We sell to paint booth builders, and they keep asking for a six-axis painting arm that hangs on the booth wall and leaves the floor to the conveyor. Think car bodies: over a bonnet, into a door opening, gun always square to the panel. The wrist centre has to reach 1,800 mm from the first axis. The first three axes need 120°/s, the wrist axes 360°/s. The first axis swings 90° each way, and each wrist axis a full turn each way. It carries 15 kg, with its centre up to 120 mm off the last axis and 50 mm beyond the tool face, which is ISO 9409-1-31.5-4-M5. The gun comes with it and needs eight paint and air lines. It should return to a point within ±0.5 mm.

The booth is full of solvent vapour, zone 1, so it must be certifiable to the IEC 60079 series and ready to run two minutes after switch-on. Our controller stays outside and gives 200 V three-phase servo current and 24 V for brakes. There's clean air at 2 bar at the wall. The builder has a steel beam to weld to and allows 800 by 700 mm of wall, including where the hoses come through. Keep everything that hangs there under 550 kg. A damaged wrist must come off in the booth without opening up the rest of the arm.

Plan for 300 a year. We're a machine builder with our own machining and a foundry nearby. That volume won't justify hard dies, and our fitters work by hand, so anything that needs careful setting should be done on a bench.

**Design reasoning**

**1. What the wall does to the loads**

The first axis, S, stands square to the wall, so it is level and must lift the arm. A floor robot's swivel doesn't. The estimated links are turret 162 kg, lower arm 51, upper arm 43 and wrist with gun 18. I add the full 15 kg payload.

| Axis | Worst static torque | Continuous rating | Peak rating |
|---|---|---|---|
| S | 9.81 × (162×0.13 + 51×0.8 + 43×1.4 + 18×2.05 + 15×2.32) = 1,900 N m | 2,090 | 5,080 |
| L, shoulder | 9.81 × (51×0.5 + 43×1.1 + 18×1.75 + 15×2.02) = 1,320 | 1,600 | 4,000 |
| U, elbow | 9.81 × (43×0.25 + 18×0.9 + 15×1.17) = 440 | 600 | 1,500 |
| R, forearm roll | 15×9.81×0.35 + 18×9.81×0.13 = 74 | 94 | 180 |
| B, bend | 15×9.81×0.275 + about 12 for the hand = 52 | 58 | 115 |
| T, tool | 15×9.81×0.12 = 18 | 20 | 44 |

What peak leaves over the static load is for acceleration. Of the large axes, S comes closest to its continuous rating. L holds its load without a spring balancer, so there is none to seal or maintain.

**2. Links long enough to reach past the bonnet**

The shoulder stands 300 mm from the S axis. The lower arm is 850 long, and the wrist lies 850 forward of the elbow and 150 above it. Stretched, that gives 300 + 850 + √(850² + 150²) = 2,013 mm.

The lower arm is held from one side, by the L reducer. The other side is then free for cables. The arm cranks about 95 mm sideways on its way up, which brings the forearm back over the S axis.

**3. Keeping vapour away from the motors**

Six flameproof motors would each need a heavy housing, and three of them would ride on the upper arm. I put ordinary servo motors inside sealed castings and purge these with air. Three 6/4 mm tubes feed the shoulder drum, the elbow and the upper arm. The air returns through the castings to an exhaust unit on the base, with a 25 mbar relief valve and pressure and flow switches. Lost pressure cuts the drives. A potted 3.6 V pack, limited inside, keeps the encoder positions.

**4. Cables through the joints**

Wiring outside would collect paint and break the enclosure. S and U therefore have hollow motors and reducers round fixed tubes of 40 and 24 mm bore, in which the bundles twist. At L the solid motor stays, and the bundle winds in a flat 330 mm loop inside the arm's root. The eight paint lines and the gun's earth stay outside, where they can be changed.

**5. A wrist that turns all the way round**

An in-line wrist folds back into its own forearm. This one steps 160 mm sideways. The tool housing, 55 mm in radius, passes the 90 mm half-width of the forearm with 160 − 55 − 90 = 15 mm to spare. The forearm's corners stand out further and leave about 2 mm. Sand castings can vary by that much, so the corners must be cut back before release. A hollow wrist would hide the hoses, but each gear would have to surround the bundle.

The three 400 W motors sit at the elbow, from 54 mm behind its axis to 72 mm ahead, so they add little to the stretched arm's moment. Three nested shafts run forward.

**6. Reduction at the joint, not at the motor**

T's drive passes three pairs of mitre gears. With the reducer at the motor, 44 N m on a 15 mm pitch radius would load the teeth with 2.9 kN. A 50:1 strain wave set at each wrist joint cuts that to 59 N.

It also divides the play. Three pairs with 0.16 mm each give 0.48/15/50 = 0.00064 rad, or 0.11 mm at 170 mm radius. At 360°/s the shafts turn at 3,000 rpm. R and B have belts of 48/24 and 44/24 teeth, which place their motors beside the common line.

**7. Large drives**

- S: 2.9 kW, 18.6 N m, with a 141:1 cycloidal reducer. 18.6 × 141 = 2,620 N m before losses.
- L: a motor of the same rating with 125.21:1, so 2,330 N m. The reducer's 1,600 sets the limit.
- U: 1.3 kW, 8.3 N m, with 141:1, so 1,170 N m. The reducer's 600 sets the limit.
- All six motors have spring-applied brakes.

The reducers' own bearings carry the links.

**8. Iron near the wall, aluminium beyond the shoulder**

Base and turret are ductile iron with 10 mm walls. The arms are A356 with walls of 8 to 10 mm. An iron lower arm with the same walls would add some 40 kg at 0.7 m from S, about 280 N m, and take S past its rating.

The lower arm's 176 × 150 mm closed section has a modulus of about 250,000 mm³, so 4,000 N m gives 16 MPa. Hardened washers spread the carrier screws' load on the aluminium.

**9. Hanging it up**

A 25 mm steel plate is welded to the beam. Two 16 mm dowels in 16.5 mm holes locate the base while four M20 screws go in on a 400 mm square. The dowels can't keep it from tipping off the wall, so a crane must carry the arm in slings until all four screws are tight. The turret's lifting eye would be pulled sideways there and mustn't be used. With the arm straight out, the moment at the wall is roughly 2,900 N m, or 2,900/0.45/2 = 3.2 kN on each upper screw.

**Making, at 300 a year**

- Thirteen castings are sand cast from patterns, with 1.2° draft and 3 mm stock on milled faces. Cores make the rooms.
- Round wrist parts, pulleys and shafts are turned. Motor plate and gear case are milled from plate.
- Mitre gears are case hardened, then lapped in pairs.
- Flat plates and brackets are cut from sheet or plate, and bent where needed. Gaskets are cut from sheet.
- Motors, reducers, bearings, belts, seals, gun and valves are bought.

**Assembly and service**

1. Press the cable tube into the base, fit the S and L reducers to the turret, and set the turret on the base.
2. Fit both large motors, then the lower arm with the U reducer, the cable housing, the upper arm and the U motor.
3. Build the belt case on the bench, tension the belts by sliding the motors, and insert it from the rear.
4. Build and shim the wrist on the bench. Slide it in and tighten six M8 screws in outside pockets. These need an offset key, as the pockets are closed behind. Then fit the T motor from the rear.
5. Pull in two tested harnesses, which part under the cable housing's lid, and close the covers.
6. Hang the arm, then add valves, gun and hoses.

To change the wrist, take off the gun and hoses, undo the six screws and draw it forward. Its keyed shafts slide out of the pulleys and off the T motor.

**Check against the brief**

- Reach 1,800 mm: met, 2,013.
- Bonnet and door opening with the gun square: not shown. Paths round a car body have to be worked out.
- 15 kg at the stated offset: met for holding on L, U and R, at up to 83% of rating by estimated masses. Not shown for B and S, at about 91%, or for T, at 88% without the gun and the pull of its hoses. These three must be worked out again with weighed parts, and get larger drives if they fall short.
- Speeds: to be tested. The ratios allow them, but S needs 2,820 rpm, while 2.9 kW at 18.6 N m is only 1,490 rpm. L, U, R and B also run above their rated speed. Full speed is therefore for short moves, and torque and heating on a real painting cycle have to be measured.
- S ±90°: met, as the dogs reach the buffer at 180 − 78 − 9 = 93°.
- Wrist ±360°: met by the joints, missed by the hoses near the ends. I estimate a bend radius of 14 mm where 24 is advisable. A cracked hose spills solvent, so before release the free loop behind the gun must be lengthened, by trials with all three wrist axes at their ends; it will swing wider and may come nearer the car body. Until then, paths should avoid those ends, and the hoses need inspection. The gun can also meet the forearm in some poses, which have to be found and barred in the controller.
- ±0.5 mm: to be tested.
- Tool face and eight lines: met, with four M5 on a 31.5 mm circle and eight hoses.
- Zone 1: certification to be tested. The power, brake and signal sockets stand outside the purged room without an Ex rating, so certified ones or cable glands must replace them first.
- Two minutes to start: to be tested. I estimate 80 s for five air changes at 350 L/min, which takes the full 2 bar of the supply.
- Controller supply: met for the 200 V motors and 24 V brakes. The encoders also need 5 V and six data pairs from the controller, which have to be agreed.
- Wall area: met, 665 × 590 mm with the hose opening.
- 550 kg: met. The budget is 443 kg, and summing the pieces gives about 473. Weigh the first one.
- Wrist exchange: met for taking it off. Lining up three keyed shafts unseen when the new one goes in is to be tested.
- 300 a year without hard dies: met.
- Careful setting on a bench: met for the belts and the gear meshes.

The end stops cushion only a slow overrun, so a safe stop from full speed is missed. A hit at full speed ruins the buffer and its screw, and the arm swings on. By the masses and distances in the S row of the table, the stretched arm brings ½ × 276 kg m² × (2.09 rad/s)² = 600 J to the S stop, besides what the motor adds. Before release, the stops on S, L and U must be made strong enough to halt the fully loaded arm from 120°/s. Their stroke has to be worked out from the energy on each axis, and from that the force on screws, dogs and castings. This may add weight. S is already at 91% of its rating, so its static torque must then be worked out again. None of the changes called for above is in the model yet: it still has the weak stops, the short hose loop, the full forearm corners and the unrated sockets.

design.py (build123d, millimetres) builds the pieces and their assembly, and ends with product, the parts list, where each made piece names the folder of its shop programs. Its other words: bodies: what moves as one, the first standing still; joins: how the copies of a body hold; joints: a tree, each at 0 in the pose drawn; couples: gears, screws, belts and cables; order: each copy with the way it comes from, and how far; show: about six seconds of the product at work; stands: false if it is held, hung or bolted down; mounted: what a wall, door or bench holds; yearly: how many are made in a year; spec: the ratings, loads, sizes and flows of such a product; drives: what moves each axis; tools: tool points with their payload; harnesses: wires and cables with their ends, holds and runs, cut to length. Part 1 of 5:

FILE: design.py
"""Six-axis pressurised painting robot with an offset wrist, hung on a wall plate.

Each link is drawn in the robot's own sense: x forward, y left, z away from the mounting face.
"""
import math
from functools import cache
from typing import NamedTuple

from build123d import *


# ---------------------------------------------------------------- kinds of feature
WAYS = {"+X": Vector(1, 0, 0), "-X": Vector(-1, 0, 0), "+Y": Vector(0, 1, 0), "-Y": Vector(0, -1, 0), "+Z": Vector(0, 0, 1), "-Z": Vector(0, 0, -1)}
PITCH = {3: 0.5, 4: 0.7, 5: 0.8, 6: 1, 8: 1.25, 10: 1.5, 12: 1.75, 16: 2, 20: 2.5, 25: 1.5}
CAP_HEAD = {3: (5.5, 2.5), 4: (7, 3), 5: (8.5, 4), 6: (10, 5), 8: (13, 6), 10: (16, 8), 12: (18, 10), 16: (24, 14), 20: (30, 17)}  # ISO 4762
CLEAR = {3: 3.4, 4: 4.5, 5: 5.5, 6: 6.6, 8: 9, 10: 11, 12: 13.5, 16: 17.5, 20: 22}  # ISO 273, medium
KEY_DEPTH = {4: (4, 2.5, 1.8), 5: (5, 3, 2.3), 6: (6, 3.5, 2.8), 10: (8, 5, 3.3)}  # DIN 6885: height, depth in shaft and in hub
CENTRE = [(0, 0)]


class Holes(NamedTuple):
    """Drilled holes in the face at level that looks along way. kind: through, pointed, flat, reamed, tapped or tapped through."""
    name: str
    way: str
    level: float
    at: list
    d: float
    depth: float
    kind: str = "through"
    frame: Location = Location()


class Seat(NamedTuple):
    """A round recess; one that locates something has a lead-in."""
    name: str
    way: str
    level: float
    at: tuple
    d: float
    depth: float
    lead: float = 0.8
    frame: Location = Location()


class Flat(NamedTuple):
    """A machined face: inside the corners, all is cleared from level up to over above it."""
    name: str
    way: str
    level: float
    corners: list
    over: float = 6
    frame: Location = Location()


class Turned(NamedTuple):
    """A round piece along z from start: steps (diameter, where it ends) outside and inside, and grooves (diameter, from, to)."""
    start: float
    outside: list
    inside: list = []
    grooves: list = []


class Servo(NamedTuple):
    square: float
    corner: float
    flange: float
    pilot: float
    circle: float
    screw: int
    body: float
    brake: tuple
    encoder: tuple
    shaft: tuple
    key: tuple
    seal: tuple = ()  # in the nose of a hollow shaft: the cable tube that it runs on, outside, width


class Reducer(NamedTuple):
    flange: float
    case: float
    carrier: float
    length: float
    flange_from: float
    flange_to: float
    case_circle: float
    case_screw: int
    carrier_circle: float
    carrier_screw: int
    carrier_screws: int
    gear: float
    hollow: bool = False


class Wave(NamedTuple):
    """A cup strain wave set, along z from the cup's mouth."""
    spline: float
    width: float
    holes: list
    screw: int
    cup: float
    teeth: float
    length: float
    boss: tuple  # outside, bore, thickness
    boss_holes: list
    boss_screw: int
    bore: float


def polar(radius, angle, about=(0, 0)):
    return about[0] + radius * math.cos(math.radians(angle)), about[1] + radius * math.sin(math.radians(angle))


def ring(circle, count, first=0, about=(0, 0)):
    return [polar(circle / 2, first + 360 * k / count, about) for k in range(count)]


def grid(us, vs):
    return [(u, v) for u in us for v in vs]


def disc(d, about=(0, 0)):
    return [(*about, d / 2)]


def oblong(u0, u1, v0, v1, r):
    return [(u1 - r, v0 + r, r), (u1 - r, v1 - r, r), (u0 + r, v1 - r, r), (u0 + r, v0 + r, r)]


def octagon(half, v0, v1, top, bottom, r=9):
    """A section with bevelled and rounded corners."""
    side = [(half - bottom - 0.4 * r, v0 + r), (half - r, v0 + bottom + 0.4 * r), (half - r, v1 - top - 0.4 * r), (half - top - 0.4 * r, v1 - r)]
    return [(u, v, r) for u, v in side] + [(-u, v, r) for u, v in side[::-1]]


def crowned(corners):
    """An octagon whose top and bottom have draft from a mould's parting down its middle."""
    (u0, v0, r), low, high, (u1, v1, _) = corners[:4]
    side = [(u0, v0 + u0 * DRAFT, r), low, high, (u1, v1 - u1 * DRAFT, r)]
    return [(0, v0, r), *side, (0, v1, r), *((-u, v, r) for u, v, _ in side[::-1])]


def grown(corners, by):
    return [(u, v, r + by) for u, v, r in corners]


def shifted(points, to):
    return [(u + to[0], v + to[1], *rest) for u, v, *rest in points]


def keyseat(width, length, shaft, middle):
    reach, r = (length - width) / 2, (width - GRIP) / 2
    return Flat("keyseat", "+X", shaft / 2 - KEY_DEPTH[width][1], [(0, middle - reach, r), (0, middle + reach, r)], KEY_DEPTH[width][1] + 0.5)


# ---------------------------------------------------------------- axes and pose
MOUNT_HEIGHT = 951  # of the S axis over the lowest point
SHOULDER_AT = (300, 550)
LOWER_ARM = 850
FOREARM, FOREARM_RISE = 850, 150
WRIST_SIDE, WRIST_NECK = 160, 112
S_POSE, L_POSE, U_POSE, B_POSE, T_POSE = -8, -20, 63, -30, -43
S_RANGE, L_RANGE, U_RANGE, WRIST_RANGE = (-90, 90), (-50, 100), (-99, 69), (-360, 360)

BASE = Plane((0, 0, MOUNT_HEIGHT), x_dir=(0, 0, -1), z_dir=(0, -1, 0)).location
TURRET = BASE * Rot(0, 0, S_POSE)
SHOULDER = TURRET * Pos(SHOULDER_AT[0], 0, SHOULDER_AT[1])
LOWER = SHOULDER * Rot(0, L_POSE, 0)
ELBOW = LOWER * Pos(0, 0, LOWER_ARM)
UPPER = ELBOW * Rot(0, U_POSE, 0)
ROLL = UPPER * Pos(FOREARM, 0, FOREARM_RISE)
BEND = ROLL * Pos(0, -WRIST_SIDE, 0) * Rot(0, B_POSE, 0)
HAND = BEND * Pos(WRIST_NECK, 0, 0)
TOOL = HAND * Rot(0, 0, T_POSE)
TOWARD = {"+X": Rot(0, 90, 0), "-X": Rot(0, -90, 0), "+Y": Rot(-90, 0, 0), "-Y": Rot(90, 0, 0), "+Z": Rot(0, 0, 0), "-Z": Rot(180, 0, 0)}

# ---------------------------------------------------------------- shop sizes
STOCK = 3  # on cast faces that are machined
DRAFT = math.tan(math.radians(1.2))
IRON_WALL, ARM_WALL, COVER_WALL = 10, 8, 6
GASKET, GASKET_GAP = 1, 0.8  # free and squeezed
FOAM, FOAM_GAP, SPACER_D = 3, 2, 11  # under the elbow cap, which has screws in its tail only
EDGE = 0.5
SPOT = 2  # depth of a spot face
SLIP, GRIP, PRESS = 0.04, 0.015, 0.08  # play of a pilot, interference of a bearing ring or key, and that of a spring pin
SLIDE = 0.01  # each small bearing is tight on one ring and has this play on the other
CORD, CORD_DEPTH, CORD_WIDTH = 2.5, 2, 3.4  # O-rings and their grooves

# ---------------------------------------------------------------- bought drives
BIG_SERVO = Servo(180, 228, 16, 114.3, 200, 12, 115, (150, 40), (100, 35), (35, 79), (10, 50))
SWIVEL_SERVO = Servo(180, 228, 16, 114.3, 200, 12, 100, (150, 36), (110, 24), (65, 62), (10, 40), (48, 58, 5))
ELBOW_SERVO = Servo(130, 164, 12, 110, 145, 8, 70, (110, 24), (96, 18), (48, 48), (6, 22), (30, 40, 5))
WRIST_SERVO = Servo(60, 80, 6, 50, 70, 4, 66, (56, 36), (52, 24), (14, 30), (5, 22))
S_REDUCER = Reducer(325, 284, 245, 125, 60, 90, 304, 12, 190, 16, 9, 82, True)
L_REDUCER = Reducer(238, 202, 168, 104, 45, 70, 220, 10, 128, 12, 15, 52)
U_REDUCER = Reducer(183, 150, 120, 70, 30, 48, 167, 8, 92, 10, 9, 60, True)
CASE_SCREWS = 12  # the reducers' screws are evenly spaced on one circle each
INPUT_GRIP = 18  # of the screw that draws the L input gear onto its motor shaft
INPUT_NOSE = 12  # from a carrier's face to its input shaft
MOTOR_RING = (118, CORD)  # the O-ring in the flange of the S, L and U motors
L_WASHER, U_WASHER = (13, 24, 3), (10.5, 25, 4)  # hardened; the carrier screws' 55 and 38 kN press 180 and 100 MPa into the castings
R_WAVE = Wave(110, 14, ring(100, 12, 15), 5, 82, 14, 44, (54, 34, 6), ring(44, 12), 5, 42)
B_WAVE = Wave(95, 37, ring(83, 8, 30), 4, 64, 10, 36, (40, 20, 5), ring(28, 12), 4, 35)
T_WAVE = Wave(60, 6.5, ring(54, 8, 22.5), 3, 44, 6.5, 32.5, (28, 10, 4.5), ring(19, 6), 5, 12)
WAVE_HUB, WAVE_KEY, CUP_WALL = 14, (4, 12), 0.7
S_RATIO, L_RATIO, U_RATIO, WAVE_RATIO = 141, 125.21, 141, 50
DOWEL, WRIST_DOWEL, ZERO_PIN = 8, 5, 6
BIG_BUFFER, SMALL_BUFFER = (20, 44, 25), (16, 34, 20)  # screw, outside, height
HARNESS_CLAMP, CONDUIT_CLAMP = (15, 24, 6), (35, 32, 8)  # bore, reach, stud
TIE_STRIP, TIE_LEG, TIE_FOOT, TIE_HEIGHT, TIE_SCREWS = 14, 13, 54, 36, grid((32, 46), (0,))  # the brackets that hold the harness on the S axis, measured from it


def case_holes(unit, about=(0, 0)):
    return ring(unit.case_circle, CASE_SCREWS, 180 / CASE_SCREWS, about)


def carrier_holes(unit):
    return ring(unit.carrier_circle, unit.carrier_screws)


def carrier_dowel(unit):
    return [(-unit.carrier_circle / 2 + (0 if unit.hollow else 10), 0)]


def carrier_mount(unit, way, back, level, web, spot_d):
    """The seat, dowel hole and screw holes that take a reducer's carrier on a web."""
    sign = 1 if way[0] == "+" else -1
    behind = level - sign * web
    return {"carrier": Seat("carrier seat", way, level + sign * 4, (0, 0), unit.carrier, 4),
            "dowel": Holes("carrier dowel", way, level, carrier_dowel(unit), DOWEL, 10, "pointed"),
            "spots": Holes("spot faces", back, behind - sign * 2 * SPOT, carrier_holes(unit), spot_d, 2 * SPOT, "flat"),
            "bolts": Holes("carrier screws", back, behind, carrier_holes(unit), CLEAR[unit.carrier_screw], web + 4)}


def servo_length(servo):
    return servo.body + servo.brake[1] + servo.encoder[1]


def cable_tube(servo, back, face, flange):
    """The tube that is pressed into a carrier's web and shields the harness from the hollow shafts round it."""
    d, end = servo.seal[0], flange + servo_length(servo) - 1
    return Turned(back, [(d - 2 + 3 * GRIP, face), (d, end)], [(d - (8 if d > 40 else 6), end)])


def tube_seat(way, shape):
    (d, face), _ = shape.outside
    return Seat("cable tube seat", way, face, (0, 0), round(d), face - shape.start + 0.5, 0.3)


def buffer_cuts(size, way, level, at):
    """The pad and thread of a stop buffer."""
    screw, d, _ = size
    return {"buffer spot": Holes("spot face", way, level + (2 * SPOT if way[0] == "+" else -2 * SPOT), [at], d + 4, 2 * SPOT, "flat"),
            "buffer": Holes("stop buffer", way, level, [at], screw, 1.75 * screw, "tapped")}


def zero_hole(way, level, at, depth=5):
    """One of the two holes across a joint; the mastering gauge enters both only at the joint's zero."""
    return Holes("zero gauge", way, level, [at], ZERO_PIN, depth, "pointed")


def grease_port(name, way, level, at, length, d=7):
    """A plugged passage from outside to a reducer's gear room."""
    return {name: Holes("grease port", way, level, [at], 10, 17, "tapped"), f"{name} way": Holes("grease passage", way, level, [at], d, length, "pointed")}


def grease_outlet(face, rim, x, y, z):
    """The way for old grease from a carrier's bore, through the web between two screws, to a plug in the arm's rim."""
    return {**grease_port("vent", "-Z", -rim, (x, y), rim + z, 7.5), "vent mouth": Holes("grease passage", "+Y", face, [(x, z)], 9, face - y + 3, "pointed")}


def ring_groove(bore, middle):
    return bore - 2 * CORD_DEPTH, middle - CORD_WIDTH / 2, middle + CORD_WIDTH / 2


def clip_groove(d, width, face, side):
    """The groove of a circlip that bears on a face from one side."""
    return d, *sorted((face, face + side * (width + 0.1)))


def cover_cuts(way, back, level, corners, at, flange):
    """The joint face, screw holes and spot faces of a cover whose outside looks along way."""
    sign = 1 if way[0] == "+" else -1
    return {"face": Flat("joint face", back, level, grown(corners, 60)),
            "bolts": Holes("cover screws", back, level, at, CLEAR[6], flange + SPOT),
            "spots": Holes("spot faces", way, level + sign * (flange + 2 * SPOT), at, 14, 2 * SPOT, "flat")}


def clamp_cuts(level, *at, depth=16):
    """The pads and threads of conduit clamps on a right-hand side."""
    return {"clamp spot": Holes("spot face", "-Y", level - 2 * SPOT, at, 28, 2 * SPOT, "flat"), "clamp": Holes("conduit clamp", "-Y", level, at, 8, depth, "tapped through")}


# ---------------------------------------------------------------- wall plate and base
WALL_PLATE, WALL_PLATE_T = oblong(-400, 265, -270, 270, 5), 25
ANCHORS = grid((-200, 200), (-200, 200))
WALL_HOLES = Holes("anchor bolts", "+Z", 0, ANCHORS, 20, WALL_PLATE_T, "tapped through")
WALL_DOWEL = 16
WALL_DOWELS = Holes("dowels", "+Z", 0, [(-150, -216), (150, 216)], WALL_DOWEL, WALL_PLATE_T)  # the base hangs on these while its screws go in
FOOT, FOOT_T = oblong(-285, 250, -232, 232, 10), 30
BASE_PLAN = [(0, 0, 230), (-272, 112, 32), (-272, -112, 32)]
BASE_H, BASE_BEVEL = 276, 18
S_CARRIER_Z, BASE_WEB, WELL_D = 190, 23, 338
HATCH_AT, HATCH_D, HATCH_DEPTH, HATCH_T = (-20, 0), 340, 14, 6
HATCH, HATCH_SCREWS = disc(HATCH_D + 46, HATCH_AT), ring(HATCH_D + 24, 18, 10, HATCH_AT)
PANEL_X, PANEL, PANEL_T = -314, oblong(-108, 108, 40, 216, 14), 12
PANEL_WINDOW, PANEL_SCREWS = oblong(-86, 86, 62, 194, 6), grid((-97, 0, 97), (51, 205)) + grid((-97, 97), (128,))
POWER_SOCKET_AT, ROUND_SOCKETS_AT, PURGE_AT = (-58, 128), [(-8, 84), (-8, 128)], (-8, 172)
EARTH_AT, PANEL_BOND_AT, BASE_BOND_AT = (0, 236), (-58, 182), (-95, -115)
POWER_SOCKET_SCREWS = grid((POWER_SOCKET_AT[0] - 16, POWER_SOCKET_AT[0] + 16), (POWER_SOCKET_AT[1] - 47, POWER_SOCKET_AT[1] + 47))
BOND_WASHER, EARTH_WASHER = (5.3, 10, 1.2), (8.4, 15, 1.6)  # DIN 6798, over their teeth
EXHAUST_Y, EXHAUST_AT, EXHAUST_BOSS = -220, (-133, 130), 40
BAR_D, TIE_D, TIE_LENGTH = 14, 13, 36  # cast bars, and the horns on them that take the cable ties
S_BUFFER_AT = (-225, 0)
S_ZERO_AT = (0, -188)
BOARD_SIZE, BOARD_T, BOARD_CENTRE, STANDOFF = (64, 88), 1.6, (50, 128), 12  # it lifts out with the panel
BOARD_HOLES = grid((-26, 26), (-38, 38))
BATTERY_AT, BATTERY_SIZE, BATTERY_LUG = (50, 73), (36, 18, 56), 4  # under the board, on the panel
BATTERY_SCREWS = ring(48, 2, 0, BATTERY_AT)
WEB_Z = S_CARRIER_Z - BASE_WEB
S_MOTOR_Z = 342
S_TUBE = cable_tube(SWIVEL_SERVO, WEB_Z, S_CARRIER_Z, S_MOTOR_Z)
BOARD_POSTS = [(BOARD_CENTRE[0] + u, BOARD_CENTRE[1] + v) for u, v in BOARD_HOLES]
BASE_FIXTURE = grid((-255,), (-205, 205)) + grid((230,), (-160, 160))  # they screw the casting to the mill's table, and are then tapped for lifting eyes
EYE = (16, 35, 63)  # DIN 580: thread, inside, outside
BASE_SIDE_HOLES, BASE_PLUG_AT = grid((-12, 12), (240,)), (-70, 232)
BASE_CUTS = {
    "fixture sinks": Holes("counterbores", "-Z", -STOCK, BASE_FIXTURE, 13, 10, "pointed"),
    "fixture": Holes("fixture holes", "-Z", -STOCK, BASE_FIXTURE, CLEAR[8], FOOT_T + STOCK),
    "sole": Flat("mounting face", "-Z", 0, grown(FOOT, 90)),
    "clamp": Holes("conduit clamp", "-Y", -238, [(0, 150)], 8, 18, "tapped through"),
    "hatch": Seat("hatch recess", "-Z", 0, HATCH_AT, HATCH_D + 50, HATCH_DEPTH, 0),
    "hatch screws": Holes("hatch screws", "-Z", HATCH_DEPTH, HATCH_SCREWS, 6, 11, "tapped"),
    **carrier_mount(S_REDUCER, "+Z", "-Z", S_CARRIER_Z, BASE_WEB, 26),
    "tube": tube_seat("+Z", S_TUBE),
    "pad": Seat("bracket pad", "-Z", WEB_Z - SPOT, (0, 0), 2 * TIE_FOOT + 6, SPOT, 0),
    "bracket": Holes("harness bracket screws", "-Z", WEB_Z, TIE_SCREWS, 6, 13, "tapped"),
    "plug": Holes("grease plug", "-Z", WEB_Z, [(0, 33)], 10, BASE_WEB + 4, "tapped through"),
    "bond spot": Holes("spot face", "-Z", WEB_Z - 8 - 2 * SPOT, [BASE_BOND_AT], 26, 2 * SPOT, "flat"),
    "bond": Holes("earth lead", "-Z", WEB_Z - 8, [BASE_BOND_AT], 5, 10, "tapped"),
    "anchors": Holes("anchor bolts", "-Z", 0, ANCHORS, CLEAR[20], FOOT_T),
    "anchor spots": Holes("spot faces", "+Z", FOOT_T + SPOT, ANCHORS, 34, 2 * SPOT, "flat"),
    "wall dowels": Holes("wall dowels", "-Z", 0, WALL_DOWELS.at, WALL_DOWEL + 0.5, 16, "pointed"),
    "lifting": Holes("lifting eyes", "+Z", FOOT_T, BASE_FIXTURE, EYE[0], FOOT_T, "tapped through"),
    "side": Holes("equipment holes", "+Y", 230.5, BASE_SIDE_HOLES, 6, 6, "tapped"),
    "zero": zero_hole("+Z", BASE_H, S_ZERO_AT),
    **buffer_cuts(BIG_BUFFER, "+Z", BASE_H - SPOT, S_BUFFER_AT),
    "panel": Flat("panel face", "-X", PANEL_X, grown(PANEL, 40)),
    "panel screws": Holes("panel screws", "-X", PANEL_X, PANEL_SCREWS, 6, 11, "tapped"),
    "earth": Holes("earth screw", "-X", PANEL_X, [EARTH_AT], 8, 12.5, "tapped"),
    "exhaust face": Flat("exhaust unit face", "-Y", EXHAUST_Y, disc(EXHAUST_BOSS + 10, EXHAUST_AT)),
    "exhaust": Holes("exhaust unit", "-Y", EXHAUST_Y, [EXHAUST_AT], 25, 40, "tapped through")}

# ---------------------------------------------------------------- turret and its covers
TURRET_Z, TURRET_FOOT_D, TURRET_FOOT_T = S_CARRIER_Z + S_REDUCER.flange_to, 396, 22
COLUMN, COLUMN_TOP, COLUMN_RIM = [(85, -95, 30), (85, 95, 30), (-58, 0, 125)], 566, 22
# The column swells on the left into a shoulder with a sloping top and a bevelled back, and sweeps out from there to the foot.
SHOULDER_TOP = (562, [(83, -93, 30), (83, 92, 30), (-40, 103, 20), (-58, 0, 122)])
SHOULDER_PLAN, SHOULDER_Z = [(88, -98, 30), (88, 130, 30), (-40, 140, 20), (-58, 0, 128)], (455, 528)
SKIRT_PLAN = [(8, -8, 168), (10, 24, 164), (-12, 20, 168), (-20, 0, 170)]
SKIRT = [(300, 1), (325, 0.76), (360, 0.5), (405, 0.24), (SHOULDER_Z[0], 0.02)]  # z, and the share of the way from the shoulder's plan to the skirt's
S_DOG_ANGLE, S_DOG_TAIL = 78, 20
SWIVEL_COVER_H, SWIVEL_SLOPE_X, SWIVEL_SLOPE = 36, 35, 17
SWIVEL_SCREWS = [*grid((-45, 25), (-114, 114)), (98, -108), (98, 108), (104, 0), *(polar(114, a, COLUMN[2]) for a in (120, 160, 200, 240))]
CHEEK_Y, DRUM_Y, DRUM_END, LOBE_END = 71, 184, 385, 356
DRUM_D, DRUM_BEVEL, LOBE_D, LOBE_ANGLE = 254, 22, 200, 202.5
DRUM_FLAT, DRUM_CROWN = 164, 5
LOBE_AT = polar(136, LOBE_ANGLE, SHOULDER_AT)
CHEEK = disc(DRUM_D, SHOULDER_AT) + disc(LOBE_D, LOBE_AT)
CHEEK_SWEEP, SWEEP_ANGLE = [(156, 62), (160, 34), (167, 14), (177, 3), (DRUM_Y + STOCK, 0)], 213.5  # y, and how far the lobe is drawn out there into the column
DRUM_FLUTES = [(SHOULDER_AT, 117, a) for a in range(-90, 136, 45)] + [(LOBE_AT, 90, LOBE_ANGLE + a) for a in (-68, -23, 23, 68)]
DRUM_SCREWS = [polar(r, a, about) for about, r, a in DRUM_FLUTES]
HAUNCH = [(CHEEK_Y + 4, 160, (352, 446)), (104, 150, (346, 448)), (158, 80, (240, 440))]  # y, and where its front edge leaves the foot and meets the cheek
HAUNCH_ROOM, HAUNCH_ROOM_Z = [(86, 200, 250), (104, 198, 250), (144, 130, 185)], (362, 408)  # y, and its reach at these two heights
L_CARRIER_Y = 40
L_PORT_AT = polar(175, LOBE_ANGLE, SHOULDER_AT)
PORT_AT, PORT_Y, PORT_D = (45, 505), -133, 46
PORT_SCREWS, PORT_DOWELS, PORT_RING = ring(72, 4, 45, PORT_AT), ring(80, 2, 90, PORT_AT), 53  # metal on metal, so that the seal sleeve stays on the L axis
L_BUFFER_ANGLE, L_BUFFER_Y, L_POST_D = 209, -3, 32  # the tyre gives 6 mm before a dog meets the post
L_BUFFER_AT = polar(148.5, L_BUFFER_ANGLE, SHOULDER_AT)
L_ZERO = (135, 105)  # radius, angle
EYE_AT, COLUMN_PLUG_AT, COLUMN_BACK, COLUMN_STUDS = (92, 153), Pos(0, 142, 545) * Rot(-43, 0, 0), -194, grid((0,), (360, 480))
DRUM_NOZZLE_AT = (150, 548)
TURRET_BAR, SHOULDER_BAR = (-150, 520), (112, 490)  # tie bars: x and z of the one across the column, y and z of the one along the shoulder
TURRET_CUTS = {
    "fixture": Holes("fixture holes", "-Z", TURRET_Z, [polar(188, a) for a in (-110, -40, -12)] + [polar(214, side * S_DOG_ANGLE) for side in (-1, 1)], CLEAR[8], 30),
    "sole": Flat("reducer face", "-Z", TURRET_Z, disc(S_REDUCER.flange + 10)),
    "s pilot": Seat("S reducer pilot", "-Z", TURRET_Z, (0, 0), S_REDUCER.case, 37),
    "s case": Holes("S reducer screws", "-Z", TURRET_Z, case_holes(S_REDUCER), 12, 23, "tapped"),
    "top": Flat("cover face", "+Z", COLUMN_TOP, oblong(-215, 119, -150, 129, 12), 112),
    "s motor face": Flat("S motor face", "+Z", S_MOTOR_Z, oblong(-92, 92, -92, 92, 26)),
    "s motor pilot": Seat("S motor pilot", "+Z", S_MOTOR_Z, (0, 0), SWIVEL_SERVO.pilot, 29),
    "s motor": Holes("S motor screws", "+Z", S_MOTOR_Z, ring(SWIVEL_SERVO.circle, 4, 45), 12, 28, "tapped through"),
    "cover": Holes("cover screws", "+Z", COLUMN_TOP, SWIVEL_SCREWS, 6, 13, "tapped"),
    "drum face": Flat("drum face", "+Y", DRUM_Y, grown(CHEEK, 35)),
    "l motor pilot": Seat("L motor pilot", "-Y", DRUM_Y - 21, SHOULDER_AT, BIG_SERVO.pilot, 22, 0),
    "l motor": Holes("L motor screws", "+Y", DRUM_Y, ring(BIG_SERVO.circle, 4, LOBE_ANGLE + 45, SHOULDER_AT), 12, 23, "tapped"),
    "drum": Holes("drum screws", "+Y", DRUM_Y, DRUM_SCREWS, 6, 13, "tapped"),
    "nozzle": Holes("purge nozzle", "+Y", DRUM_Y, [DRUM_NOZZLE_AT], 6, 8, "tapped"),
    "l flange": Seat("L reducer recess", "-Y", CHEEK_Y, SHOULDER_AT, L_REDUCER.flange + 2, L_CARRIER_Y + L_REDUCER.flange_to - CHEEK_Y, 0),
    "l pilot": Seat("L reducer pilot", "-Y", L_CARRIER_Y + L_REDUCER.flange_to, SHOULDER_AT, L_REDUCER.case, 36),
    "l case": Holes("L reducer screws", "-Y", L_CARRIER_Y + L_REDUCER.flange_to, case_holes(L_REDUCER, SHOULDER_AT), 10, 18, "tapped"),
    "port face": Flat("port face", "-Y", PORT_Y, disc(114, PORT_AT)),
    "port": Holes("cable housing screws", "-Y", PORT_Y, PORT_SCREWS, 8, 15, "tapped"),
    "port dowels": Holes("dowels", "-Y", PORT_Y, PORT_DOWELS, DOWEL, 12, "reamed"),
    "eye spot": Holes("spot face", "+Z", COLUMN_TOP + 10 + 2 * SPOT, [EYE_AT], 40, 2 * SPOT, "flat"),
    "eye": Holes("lifting eye", "+Z", COLUMN_TOP + 10, [EYE_AT], EYE[0], 30, "tapped"),
    "studs": Holes("blanking screws", "-X", COLUMN_BACK, COLUMN_STUDS, 8, 18, "tapped through"),
    "s zero": zero_hole("-Z", TURRET_Z + 1, S_ZERO_AT, 30),
    "l zero": zero_hole("-Y", CHEEK_Y, polar(*L_ZERO, SHOULDER_AT), 15),
    **grease_port("s fill", "+X", 178, (0, 321), 62), **grease_port("s vent", "-X", -190, (0, 321), 74), **grease_port("l fill", "-Z", 413, (SHOULDER_AT[0], 150), 41),
    **buffer_cuts(BIG_BUFFER, "-Y", L_BUFFER_Y, L_BUFFER_AT)}
SWIVEL_COVER_CUTS = cover_cuts("+Z", "-Z", COLUMN_TOP + GASKET_GAP, COLUMN, SWIVEL_SCREWS, 8)
DRUM_CUTS = cover_cuts("+Y", "-Y", DRUM_Y + GASKET_GAP, CHEEK, DRUM_SCREWS, 14)

HOUSING_D, HOUSING_RIM = 220, 17
HOUSING = disc(HOUSING_D, SHOULDER_AT) + disc(128, PORT_AT)
HOUSING_NOSE, HOUSING_Y, LID_H = -111, -166, 26
HOUSING_SCREWS = [*(polar(HOUSING_D / 2 - 9, a, SHOULDER_AT) for a in (-80, -20, 40, 100)), (150, 602), *(polar(55, a, PORT_AT) for a in (130, 250)), (175, 449.5)]
# The cable bracket, measured from the L axis: its tongue carries the arm harness into the lower arm
GUIDE_Y, GUIDE_T, GUIDE_R, GUIDE_SCREWS = -135, 3, 4, grid((-40, 18), (-68,))
TONGUE_X, TONGUE_Z, TONGUE_Y, TONGUE_END, STRIP = -22, 17, -62, 31, 12
GUIDE_FOOT = (-48, 26, -76, -60)  # left, right, bottom, top
ROOT_SEAL = (130, 160, 12)  # bore, outside, width
SLEEVE_CIRCLE, SLEEVE_SEAT = 119, 6
HOUSING_CUTS = {
    "lid face": Flat("lid face", "-Y", HOUSING_Y, grown(HOUSING, 60)),
    "lid": Holes("lid screws", "-Y", HOUSING_Y, HOUSING_SCREWS, 6, 13, "tapped"),
    "spots": Holes("spot faces", "-Y", PORT_Y - 13 - 2 * SPOT, PORT_SCREWS, 15, 2 * SPOT, "flat"),
    "bolts": Holes("mounting screws", "-Y", PORT_Y - 13, PORT_SCREWS, CLEAR[8], 16),
    "foot": Flat("mounting face", "+Y", PORT_Y, disc(150, PORT_AT)),
    "ring": Seat("O-ring recess", "+Y", PORT_Y, PORT_AT, PORT_RING + 2 * CORD + 1, CORD_DEPTH, 0),
    "dowels": Holes("dowels", "+Y", PORT_Y, PORT_DOWELS, DOWEL, 9, "reamed"),
    "nose": Flat("nose", "+Y", HOUSING_NOSE, disc(HOUSING_D + 10, SHOULDER_AT)),
    "sleeve": Seat("seal sleeve seat", "+Y", HOUSING_NOSE, SHOULDER_AT, ROOT_SEAL[0], SLEEVE_SEAT),
    "sleeve spots": Holes("spot faces", "-Y", HOUSING_NOSE - 15 - 2 * SPOT, ring(SLEEVE_CIRCLE, 4, 0, SHOULDER_AT), 11, 2 * SPOT, "flat"),
    "sleeve bolts": Holes("sleeve screws", "-Y", HOUSING_NOSE - 15, ring(SLEEVE_CIRCLE, 4, 0, SHOULDER_AT), CLEAR[5], 16 - SLEEVE_SEAT),
    "bracket spots": Holes("spot faces", "-Y", GUIDE_Y - 2 * SPOT, shifted(GUIDE_SCREWS, SHOULDER_AT), 20, 2 * SPOT, "flat"),
    "bracket": Holes("cable bracket screws", "-Y", GUIDE_Y, shifted(GUIDE_SCREWS, SHOULDER_AT), 6, 13, "tapped")}
LID_CUTS = {**cover_cuts("-Y", "+Y", HOUSING_Y - GASKET_GAP, HOUSING, HOUSING_SCREWS, 8), **clamp_cuts(HOUSING_Y - LID_H + 1, PORT_AT, SHOULDER_AT)}
SEAL_SLEEVE = Turned(HOUSING_NOSE - SLEEVE_SEAT, [(ROOT_SEAL[0] - 3 * SLIP, -92)], [(108, -92)])
SLEEVE_THREADS = Holes("sleeve screws", "-Z", SEAL_SLEEVE.start, ring(SLEEVE_CIRCLE, 4), 5, 9, "tapped")

# ---------------------------------------------------------------- lower arm and elbow cap
ROOT_D, ROOT_Y, ROOT_WEB, ROOT_CORE = 250, (-108, 68), 24, 154
SHANK = [(60, 88, -102, 63), (160, 88, -84, 66), (260, 87, -66, 90), (360, 85, -56, 105), (460, 83, -48, 118),
         (560, 81, -32, 140), (660, 80, -12, 151), (760, 79, -4, 152), (860, 78, -2, 152)]  # z, half width, right and left side
SHANK_R, ARM_PARTING = 30, 30
DOG_R, DOG_ANGLES = 150, [(-40, 54), (122, 150)]
HEAD_AT, HEAD_D, HEAD_Y = (0, LOWER_ARM), 208, (-32, 155)
U_CARRIER_Y, U_MOTOR_Y = -52, 42
CAP_D, CAP_END, CAP_BEVEL, TAIL_HALF, TAIL_Z, TAIL_SLOPE = 203, 206, 22, 48, 622, 70
CAP_SCREWS = grid((-39, 39), (640, 728))
ROOT_TIE, HEAD_BAR = (-86, TONGUE_Y, 60), (88, 668)  # a horn in reach of the root's opening; a bar under the elbow cap, y and z
U_BUFFER_AT, U_DOG_ANGLES = polar(123, -112, HEAD_AT), (-28, 134)
ELBOW_NOZZLE_AT, ELBOW_NOZZLE_Y = (-20, 748), 120
ARM_PAD_HOLES = [(-32, 590), (32, 590)]
HEAD_PAD_ANGLES = (109, 115)


def keyhole(radius, half, end):
    """The elbow cap's outline: a disc with a tail down the arm."""
    throat = LOWER_ARM - math.sqrt((radius + 12) ** 2 - (half + 12) ** 2) - 1
    return [(*HEAD_AT, radius), (-half - 12, throat, -12), (10 - half, end + 10, 10), (half - 10, end + 10, 10), (half + 12, throat, -12)]


CAP = keyhole(CAP_D / 2, TAIL_HALF, TAIL_Z)
CAP_WINDOW = keyhole(88, 28, TAIL_Z + 30)
LOWER_ARM_CUTS = {
    "cap face": Flat("cap face", "+Y", HEAD_Y[1], oblong(-150, 150, TAIL_Z - 40, LOWER_ARM + 150, 40)),
    "motor face": Seat("U motor face", "+Y", U_MOTOR_Y + STOCK, HEAD_AT, 168, STOCK, 0),
    "motor pilot": Seat("U motor pilot", "+Y", U_MOTOR_Y, HEAD_AT, ELBOW_SERVO.pilot, 27),
    "motor": Holes("U motor screws", "+Y", U_MOTOR_Y, ring(ELBOW_SERVO.circle, 4, 45, HEAD_AT), 8, 15, "tapped"),
    "nozzle": Holes("purge nozzle", "+Y", ELBOW_NOZZLE_Y, [ELBOW_NOZZLE_AT], 6, BAR_D, "tapped through"),
    "cap": Holes("cap screws", "+Y", HEAD_Y[1], CAP_SCREWS, 6, 13, "tapped"),
    "pad": Holes("equipment holes", "+Y", 146, ARM_PAD_HOLES, 6, 14, "tapped"),
    "seal": Seat("seal seat", "-Y", ROOT_Y[0], (0, 0), ROOT_SEAL[1], ROOT_SEAL[2] + 1),
    **carrier_mount(L_REDUCER, "+Y", "-Y", L_CARRIER_Y, ROOT_WEB, L_WASHER[1] + 1),
    **grease_outlet(L_CARRIER_Y, ROOT_D / 2, 6.5, L_CARRIER_Y - ROOT_WEB / 2, -21),
    "u flange": Seat("U reducer recess", "-Y", HEAD_Y[0], HEAD_AT, U_REDUCER.flange + 3, U_CARRIER_Y + U_REDUCER.flange_to - HEAD_Y[0], 0),
    "u pilot": Seat("U reducer pilot", "-Y", U_CARRIER_Y + U_REDUCER.flange_to, HEAD_AT, U_REDUCER.case, 23),
    "u case": Holes("U reducer screws", "-Y", U_CARRIER_Y + U_REDUCER.flange_to, case_holes(U_REDUCER, HEAD_AT), 8, 20, "tapped"),
    "l zero": zero_hole("+Y", 64, polar(*L_ZERO), 7), "u zero": zero_hole("-X", -HEAD_D / 2, (HEAD_Y[0] + 14, LOWER_ARM)),
    **buffer_cuts(SMALL_BUFFER, "-Y", HEAD_Y[0] + SPOT, U_BUFFER_AT), **grease_port("u fill", "+X", HEAD_D / 2 + 0.5, (29, LOWER_ARM), 52),
    **clamp_cuts(-92, (-20, 380), depth=50)}
CAP_CUTS = cover_cuts("+Y", "-Y", HEAD_Y[1] + FOAM_GAP, disc(HEAD_D, HEAD_AT) + disc(2 * TAIL_HALF, (0, TAIL_Z + 30)), CAP_SCREWS, 8)

# ---------------------------------------------------------------- upper arm and rear cover
BOX_X, BOX_HALF, BOX_Z, BOX_BEVEL = (22, 253), 116, (107, 266), 25
BOX = octagon(BOX_HALF, *BOX_Z, BOX_BEVEL, 6)
BOX_NOSE = (290, 82, 110, 212, 14, 6)  # x, half width, bottom, top, upper and lower bevel
FOREARM_END, WRIST_X = 717, 725
FOREARM_ROWS = [(230, 78, 90, 206, 8, 8), (576, 78, 90, 206, 8, 8), (586, 83, 80, 213, 9, 12), (630, 89, 62, 229, 32, 30), (FOREARM_END + STOCK, 90, 60, 238, 41, 34)]
RIDGE_D, RIDGE_Z = 76, 178
SIDE_PANEL, PANEL_DEPTH = oblong(300, 568, 112, 184, 6), 1
LUG_Y, LUG_WEB, LUG_POCKET = -35, 20, 168
TOP_BOSS_AT = (137, 0)  # sunk flush, so that the casting lies on its back
LUG_CORE = [(104, -16, 7), (152, 40, 8), (152, 92, 8), (56, 92, 7), (0, 0, -95)]
BELLY = [(40, 125, 4), (40, 80, 4), (108, 58, 6), (243, 112, 4), (243, 125, 4)]
HEAD_ROOM = HEAD_D + 6
BOX_MOUTH = oblong(-100, 100, 114, 247, 14)
REAR_SCREWS = [*grid((-107, 107), (130, 212)), (-57, 256), (57, 256)]
REAR_PROFILE = [(40, 82, 8), (40, 300, 8), (-20, 290, 8), (-135, 201, 18), (-163, 126, 8)]
POCKET_HALF, POCKET_Z = 68, 248
PLATE_X, PLATE_T, GEAR_ROOM_X, CASE_END = 72, 14, 113, 125
CASE_X = PLATE_X + PLATE_T
BELT_PITCH, BELT_WIDTH, BELT_BACK, CORD_RISE, GROOVE_R, GROOVE_DEPTH = 5, 9, 1.7, 0.57, 1.65, 2.2  # ISO 13050 H5M
R_TEETH, B_TEETH, DRIVE_ANGLE = (48, 24, 64), (44, 24, 61), 15  # teeth of tube pulley, motor pulley and belt
R_AXIS_AT = (0, FOREARM_RISE)


def pulley_d(teeth):
    return teeth * BELT_PITCH / math.pi - 2 * CORD_RISE


def belt_centres(large, small, belt):
    spans = BELT_PITCH * (belt - (large + small) / 2)
    return (spans + math.sqrt(spans ** 2 - 2 * (pulley_d(large) - pulley_d(small)) ** 2)) / 4


def slot(d, at):
    """An outline in which a belt motor slides to tension its belt."""
    return [(at[0] + side * BELT_TRAVEL, at[1], d / 2) for side in (1, -1)]


BELT_DRIVES_AT = R_DRIVE_AT, B_DRIVE_AT = polar(belt_centres(*R_TEETH), DRIVE_ANGLE, R_AXIS_AT), polar(belt_centres(*B_TEETH), 180 - DRIVE_ANGLE, R_AXIS_AT)
DRIVES_AT = [*BELT_DRIVES_AT, R_AXIS_AT]
BELT_TRAVEL, NUT_PLATE, NUT_PLATE_T, NUT_PLATE_X = 2, oblong(-30, 30, -30, 30, 6), 6, 79.5
NUT_THREADS = Holes("motor screws", "-Z", 0, ring(WRIST_SERVO.circle, 4, 45), WRIST_SERVO.screw, NUT_PLATE_T, "tapped through")
GEAR_ROOM = disc(96, R_AXIS_AT) + disc(52, R_DRIVE_AT) + disc(96, R_AXIS_AT) + disc(52, B_DRIVE_AT)
CASE_LOBE = 107
MOTOR_PLATE = [*oblong(-97, 97, 117, 215, 10), (-49, 105, -12), *disc(CASE_LOBE, R_AXIS_AT), (49, 105, -12)]  # the gear case has the same outline
PLATE_SCREWS, PLATE_DOWELS = grid((-85, 85), (131, 205)), grid((-70, 70), (206,))
CASE_SCREWS_AT, LANCE_AT = [(-62, 126), (-40, 207), (40, 207)], (62, 126)
GEAR_BEARING, HUB_BEARING, HUB_BEARING_X = (40, 52, 7), (60, 78, 10), 113
LUG_BACK, LUG_WAY = U_CARRIER_Y - LUG_WEB, 20  # the harness leaves the lug at this angle, between two screws
U_TUBE = cable_tube(ELBOW_SERVO, LUG_BACK - SPOT, U_CARRIER_Y, U_MOTOR_Y)
TIE_POST_AT, TIE_POST = (0, 208), 30
SIDE_HOLES, BRACKET_HOLES = [(135, 206), (237, 206), (125, 98)], grid((135, 237), (146, 206))
WRIST_CIRCLE, WRIST_PILOT = 160, 124
WRIST_ANGLES, WRIST_SCREW_X, WRIST_DOWEL_AT = range(0, 360, 60), 707, 76
WRIST_SCREWS = [polar(WRIST_CIRCLE / 2, angle, R_AXIS_AT) for angle in WRIST_ANGLES]
WRIST_WASHER = (8.4, 18, 3)  # hardened; a screw's 25 kN press 130 MPa into the milled end of its pocket
SCREW_POCKET, POCKET_FLOOR = oblong(WRIST_SCREW_X - 48, WRIST_SCREW_X, -15, 15, 5.5), 70
WRIST_POCKETS = {f"pocket {angle}": Flat("screw pocket", "+Y", POCKET_FLOOR, SCREW_POCKET, 38, Pos(0, *R_AXIS_AT) * Rot(angle, 0, 0)) for angle in WRIST_ANGLES}
WRIST_PAD = oblong(668, 710, 99, 131, 5)
R_BEARING, R_BEARING_X, R_SEAL = (90, 130, 16), 721, (105, 120, 7)
R_ZERO_AT = (708, 0)
LUG_CAP_SCREWS = ring(186, 4, 45)
UPPER_ARM_CUTS = {
    "lug face": Flat("cap face", "-Y", -BOX_HALF - 1, disc(250)),
    "lug pilot": Seat("cap pilot", "-Y", -BOX_HALF - 1, (0, 0), LUG_POCKET + 4, 5),
    **carrier_mount(U_REDUCER, "+Y", "-Y", U_CARRIER_Y, LUG_WEB, U_WASHER[1] + 1),
    **grease_outlet(U_CARRIER_Y, HEAD_D / 2, -7.5, U_CARRIER_Y - LUG_WEB / 2, -21),
    "lug cap": Holes("cap screws", "-Y", -BOX_HALF - 1, LUG_CAP_SCREWS, 5, 12, "tapped"),
    "bracket face": Flat("bracket pads", "-Y", -BOX_HALF - 1, oblong(105, 267, 116, 236, 26)),
    "bracket": Holes("bracket screws", "-Y", -BOX_HALF - 1, BRACKET_HOLES, 6, 12, "tapped"),
    "side": Holes("equipment holes", "+Y", BOX_HALF, SIDE_HOLES, 6, 12, "tapped"),
    "rear face": Flat("cover face", "-X", BOX_X[0], oblong(-150, 150, 105, 300, 12)),
    "rear": Holes("cover screws", "-X", BOX_X[0], REAR_SCREWS, 6, 13, "tapped"),
    "plate face": Flat("gear case seat", "-X", CASE_END, oblong(-101, 101, 117, 221, 5)),
    "plate": Holes("motor plate screws", "-X", CASE_END, PLATE_SCREWS, 6, 14, "tapped"),
    "plate dowels": Holes("gear case dowels", "-X", CASE_END, PLATE_DOWELS, DOWEL, 12, "pointed"),
    "u zero": zero_hole("-X", -HEAD_D / 2, (LUG_Y - 11, 0)), "r zero": zero_hole("+Z", 239, R_ZERO_AT),
    "front face": Flat("wrist face", "+X", FOREARM_END, disc(290, R_AXIS_AT)),
    "wrist pilot": Seat("wrist pilot", "+X", FOREARM_END, R_AXIS_AT, WRIST_PILOT, 17),
    "wrist": Holes("wrist screws", "+X", FOREARM_END, WRIST_SCREWS, CLEAR[8], FOREARM_END - WRIST_SCREW_X),
    "wrist dowel": Holes("wrist dowel", "+X", FOREARM_END, [(0, FOREARM_RISE - WRIST_DOWEL_AT)], DOWEL, 13, "pointed"),
    **WRIST_POCKETS,
    "tube": tube_seat("+Y", U_TUBE),
    "harness spot": Holes("spot face", "-Y", LUG_BACK - 2 * SPOT, [polar(70, LUG_WAY)], 14, 2 * SPOT, "flat"),
    "harness": Holes("harness clamp", "-Y", LUG_BACK, [polar(70, LUG_WAY)], HARNESS_CLAMP[2], 11, "tapped"),
    **clamp_cuts(-104, (335, 180), depth=35)}
REAR_COVER_CUTS = {**cover_cuts("-X", "+X", BOX_X[0] - GASKET_GAP, BOX, REAR_SCREWS, 14), **clamp_cuts(-BOX_HALF - 3, (-122, 172))}
LUG_CAP = Turned(-4, [(LUG_POCKET + 4 - 2 * SLIP, 0), (200, 6)], [(156, 2)])
LUG_CAP_CUTS = {"bolts": Holes("cap screws", "+Z", 6, LUG_CAP_SCREWS, CLEAR[5], 6)}
MOTOR_PLATE_CUTS = {
    "pilot": Seat("T motor pilot", "-X", PLATE_X, R_AXIS_AT, WRIST_SERVO.pilot, PLATE_T + 0.5, 0.3),
    **{f"slide {k}": Flat("motor slide", "-X", CASE_X + 0.5, slot(WRIST_SERVO.pilot + 0.1, at), PLATE_T + 0.5) for k, at in enumerate(BELT_DRIVES_AT)},
    **{f"recess {k}": Flat("nut plate recess", "+X", NUT_PLATE_X, shifted(oblong(*sorted((-33 * side, 40 * side)), -30.5, 30.5, 5.5), at), CASE_X - NUT_PLATE_X)
       for k, (side, at) in enumerate(zip((1, -1), BELT_DRIVES_AT))},
    **{f"slot {k} {n}": Flat("screw slot", "-X", NUT_PLATE_X + 0.5, slot(CLEAR[4], hole), NUT_PLATE_X + 0.5 - PLATE_X)
       for k, at in enumerate(BELT_DRIVES_AT) for n, hole in enumerate(shifted(NUT_THREADS.at, at))},
    "bearing": Seat("bearing seat", "+X", CASE_X, R_AXIS_AT, GEAR_BEARING[1] + SLIDE, GEAR_BEARING[2], EDGE),
    "motor": Holes("T motor screws", "-X", PLATE_X, shifted(NUT_THREADS.at, R_AXIS_AT), 4, 10, "tapped"),
    "bolts": Holes("plate screws", "-X", PLATE_X, PLATE_SCREWS, CLEAR[6], PLATE_T),
    "case": Holes("case screws", "-X", PLATE_X, CASE_SCREWS_AT, CLEAR[5], PLATE_T),
    "lance": Holes("purge lance", "-X", PLATE_X, [LANCE_AT], 10, PLATE_T, "tapped through"),
    "vents": Holes("purge vents", "-X", PLATE_X, grid((-16, 16), (188,)), 10, PLATE_T),
    "post": Holes("tie post", "-X", PLATE_X, [TIE_POST_AT], 6, PLATE_T, "tapped through"),
    "dowels": Holes("dowels", "+X", CASE_X, PLATE_DOWELS, WRIST_DOWEL, 7, "reamed")}
GEAR_CASE_CUTS = {  # the belts run dry; the purge air passes the windows, through which they are also guided on and gauged
    "room": Flat("belt room", "-X", GEAR_ROOM_X, GEAR_ROOM, GEAR_ROOM_X - CASE_X),
    **{f"window {k}": Seat("belt window", "+X", CASE_END, at, 44, CASE_END - GEAR_ROOM_X + 0.5, 0) for k, at in enumerate(BELT_DRIVES_AT)},
    "bearing": Seat("bearing seat", "-X", GEAR_ROOM_X, R_AXIS_AT, HUB_BEARING[1] + SLIDE, HUB_BEARING_X + HUB_BEARING[2] - GEAR_ROOM_X, EDGE),
    "passage": Seat("hub passage", "-X", CASE_X, R_AXIS_AT, 73, CASE_END - CASE_X + 0.5, 0),
    "bolts": Holes("plate screws", "-X", CASE_X, PLATE_SCREWS, CLEAR[6], CASE_END - CASE_X),
    "lance": Holes("purge lance", "-X", CASE_X, [LANCE_AT], 8.5, CASE_END - CASE_X),
    "case": Holes("case screws", "-X", CASE_X, CASE_SCREWS_AT, 5, 13, "tapped"),
    "dowels": Holes("plate dowels", "-X", CASE_X, PLATE_DOWELS, WRIST_DOWEL, 6, "reamed"),
    "seat dowels": Holes("arm dowels", "+X", CASE_END, PLATE_DOWELS, DOWEL, 9, "reamed")}

# ---------------------------------------------------------------- wrist gearing
# At 360 degrees a second the shafts turn 3000 rpm in their links, ahead of a strain wave set at each joint, which divides their play and twist by 50.
# The R and B motors then turn 6000 and 5500 rpm and their belts run at 12 and 11 m/s. The mitre gears are lapped in pairs after hardening, and
# run in semi-fluid grease (NLGI 00), at mid-face with 6.6 m/s (B) and 4.1 m/s (T).
MITRE_MODULE, B_MITRE_TEETH, T_MITRE_TEETH, MITRE_TOE = 2, 24, 15, 0.75
BACKLASH = 0.08  # a gear; at the joints that is 0.5 (B) and 2.2 (T) minutes of arc
B_MITRE_BACK, T_MITRE_BACK, MITRE_PIN_AT, MITRE_PIN = 66, 32, 26.5, 4  # from the cone's apex
# Each long shaft is located at its wrist end only; its rear bearing floats on a wave spring, which draws it back the way the mitre teeth push.
# Shims from 0.1 to 1, chosen at assembly, set each mesh and the end play of the T wave generator and the short shafts, whose shoulders stand clear.
SHIM = 0.5
MITRE_SHIM, HEEL_SHIM, NOSE_SHIM = (12.1, 18, SHIM), (17.1, 24, SHIM), (37.1, 46.9, SHIM)  # DIN 988
T_SPRING, B_SPRING, PULLEY_SPRING = (19, 23.8, 0.35, 2), (35, 41.8, 0.6, 2.5), (45, 51.8, 0.7, 2.5)  # inside, outside, strip, fitted height
B_NOSE_BEARING, TUBE_BEARING, SHAFT_BEARING, IDLER_BEARING, TAIL_BEARING = (30, 47, 9), (30, 42, 7), (12, 24, 6), (12, 28, 8), (45, 68, 12)
TAIL_CLIP, R_CLIP, B_CLIP, WAVE_CLIP, T_CLIP = (42.5, 1.75), (39.5, 1.75), (28.6, 1.5), (33, 1.5), (11.5, 1)  # DIN 471: groove, thickness
HUB_SEAL, SHAFT_SEAL = (32, 42, 7), (15, 21, 3)  # they keep the mitre gears' grease out of the tubes and the forearm
GEAR_BEARINGS_X = (CASE_X - GEAR_BEARING[2], 101)

B_PLUG, R_PLUG = 28, 47  # the tubes' keyed ends slide into the pulleys, so that the wrist comes off as one unit
B_BELT_X, R_BELT_X, RIM = (87.5, 97.5), (100, 110), 1.5  # the toothed faces; each belt runs between the motor pulley's rear rim and the tube pulley's front one
B_PULLEY = Turned(GEAR_BEARINGS_X[0], [(GEAR_BEARING[0] + GRIP, CASE_X), (43, B_BELT_X[0]), (pulley_d(B_TEETH[0]), B_BELT_X[1]), (75, B_BELT_X[1] + RIM),
                                       (43, GEAR_BEARINGS_X[1]), (GEAR_BEARING[0] + GRIP, GEAR_BEARINGS_X[1] + GEAR_BEARING[2]), (39, 151)], [(B_PLUG, 151)])
R_PULLEY = Turned(R_BELT_X[0], [(pulley_d(R_TEETH[0]), R_BELT_X[1]), (81, R_BELT_X[1] + RIM), (64, HUB_BEARING_X), (HUB_BEARING[0] + GRIP, HUB_BEARING_X + HUB_BEARING[2]), (58, 184)],
                  [(GEAR_BEARING[1] + SLIDE, GEAR_BEARINGS_X[1] + GEAR_BEARING[2] + PULLEY_SPRING[3]), (R_PLUG, 184)])
R_MOTOR_PULLEY, B_MOTOR_PULLEY = (Turned(76, [(30, start - RIM), (43, start), (pulley_d(teeth[1]), end)], [(WRIST_SERVO.shaft[0], end)])
                                  for teeth, (start, end) in ((R_TEETH, R_BELT_X), (B_TEETH, B_BELT_X)))
SET_SCREW = Holes("set screw", "-X", -15, [(0, 81)], 5, 10, "tapped through")
COUPLING_PIN_X, B_TUBE_X, R_TUBE_X, R_CAP_X, R_WAVE_X = 113, 124, 157, 643, 659
T_COUPLING = Turned(77, [(24, B_TUBE_X - 2), (15, B_TUBE_X)], [(WRIST_SERVO.shaft[0] + SLIP, 104), (12, B_TUBE_X)])
NOSE_X, B_TUBE_END, BEARING_PAIR = FOREARM - B_MITRE_BACK, FOREARM - T_MITRE_BACK, 2 * SHAFT_BEARING[2]
HUB_SEAL_X, SHAFT_SEAL_X = NOSE_X - B_NOSE_BEARING[2] - 1.5, B_TUBE_END - BEARING_PAIR - 1.5  # their lips' side
MITRE_BORE, JOURNAL = 28 - GRIP, 12 + GRIP / 2  # the small journals of the T train are k5
R_TUBE = Turned(R_TUBE_X, [(R_PLUG - SLIP, 188), (48, R_CAP_X), (TAIL_BEARING[0] + GRIP, R_WAVE_X), (R_WAVE.bore - SLIDE, 678)],
                [(TUBE_BEARING[1] + SLIDE, R_TUBE_X + TUBE_BEARING[2] + B_SPRING[3]), (34, 678)],
                [clip_groove(*TAIL_CLIP, R_CAP_X + TAIL_BEARING[2], 1), clip_groove(*R_CLIP, R_WAVE_X + WAVE_HUB, 1)])
B_TUBE = Turned(B_TUBE_X, [(B_PLUG - SLIP, 153), (TUBE_BEARING[0] + GRIP, R_TUBE_X + TUBE_BEARING[2]), (32, NOSE_X - B_NOSE_BEARING[2]),
                           (B_NOSE_BEARING[0] + GRIP, NOSE_X - EDGE), (MITRE_BORE + 2 * GRIP, B_TUBE_END - BEARING_PAIR), (MITRE_BORE - GRIP, B_TUBE_END)],
                [(SHAFT_BEARING[1] + SLIDE, B_TUBE_X + SHAFT_BEARING[2] + T_SPRING[3]), (18, SHAFT_SEAL_X - SHAFT_SEAL[2]), (SHAFT_SEAL[1], B_TUBE_END - BEARING_PAIR),
                 (SHAFT_BEARING[1] + SLIDE, B_TUBE_END)],
                [clip_groove(*B_CLIP, R_TUBE_X, -1)])
T_SHAFT = Turned(104, [(JOURNAL, B_TUBE_X + SHAFT_BEARING[2] + SHIM), (15, B_TUBE_END - BEARING_PAIR - SHIM), (JOURNAL, FOREARM - 14)])
R_TUBE_KEYS = [(*WAVE_KEY, R_PLUG, 175), (*WAVE_KEY, R_WAVE.bore, R_WAVE_X + WAVE_HUB / 2)]  # width, length, shaft, middle
B_TUBE_KEYS = [(6, 18, B_PLUG, 142), (*WAVE_KEY, 28, NOSE_X + 11)]
R_CUP_END = R_WAVE_X + R_WAVE.length
R_HUB = Turned(R_CUP_END - 2, [(62, 711), (102, R_BEARING_X), (66 - SLIP, 735), (58, NOSE_X)],
               [(R_WAVE.boss[0], R_CUP_END), (35, HUB_SEAL_X - HUB_SEAL[2]), (HUB_SEAL[1], NOSE_X - B_NOSE_BEARING[2] - SHIM), (B_NOSE_BEARING[1] + SLIDE, NOSE_X)])
R_HUB_SCREWS = ring(78, 8, 22.5)
R_HUB_CUTS = {"bolts": Holes("hub screws", "+Z", R_BEARING_X, R_HUB_SCREWS, CLEAR[5], 10),
              "cup": Holes("flexspline screws", "-Z", R_CUP_END, R_WAVE.boss_holes, R_WAVE.boss_screw, 12, "tapped")}
NIP, WRIST_RING = 0.2, (130, 2)  # the gap that lets screws clamp a bearing ring, and the O-ring that closes it
WRIST_D, R_CAP_D, R_SPLINE_END = 180, 116, R_WAVE_X + R_WAVE.width
WRIST_BASE = Turned(WRIST_X + NIP, [(WRIST_D, 748)], [(135.2, WRIST_X + 1.5), (R_BEARING[1] + SLIP, R_BEARING_X + R_BEARING[2]), (114, 741), (R_SEAL[1], 748)])
WRIST_BASE_CUTS = {"bolts": Holes("wrist screws", "-Z", WRIST_BASE.start, ring(WRIST_CIRCLE, len(WRIST_ANGLES), 90), 8, 17, "tapped"),
                   "sleeve": Holes("sleeve screws", "-Z", WRIST_BASE.start, ring(WRIST_CIRCLE, 3, 60), 4, 10, "tapped")}
R_SLEEVE = Turned(647, [(WRIST_PILOT - 2, 699), (WRIST_PILOT - 2 * SLIP, FOREARM_END), (WRIST_D, WRIST_X)],
                  [(R_CAP_D, R_WAVE_X + 1), (R_WAVE.spline, R_SPLINE_END), (90, 692), (112, R_BEARING_X), (R_BEARING[1] + SLIP, WRIST_X)], [ring_groove(WRIST_PILOT, 710)])
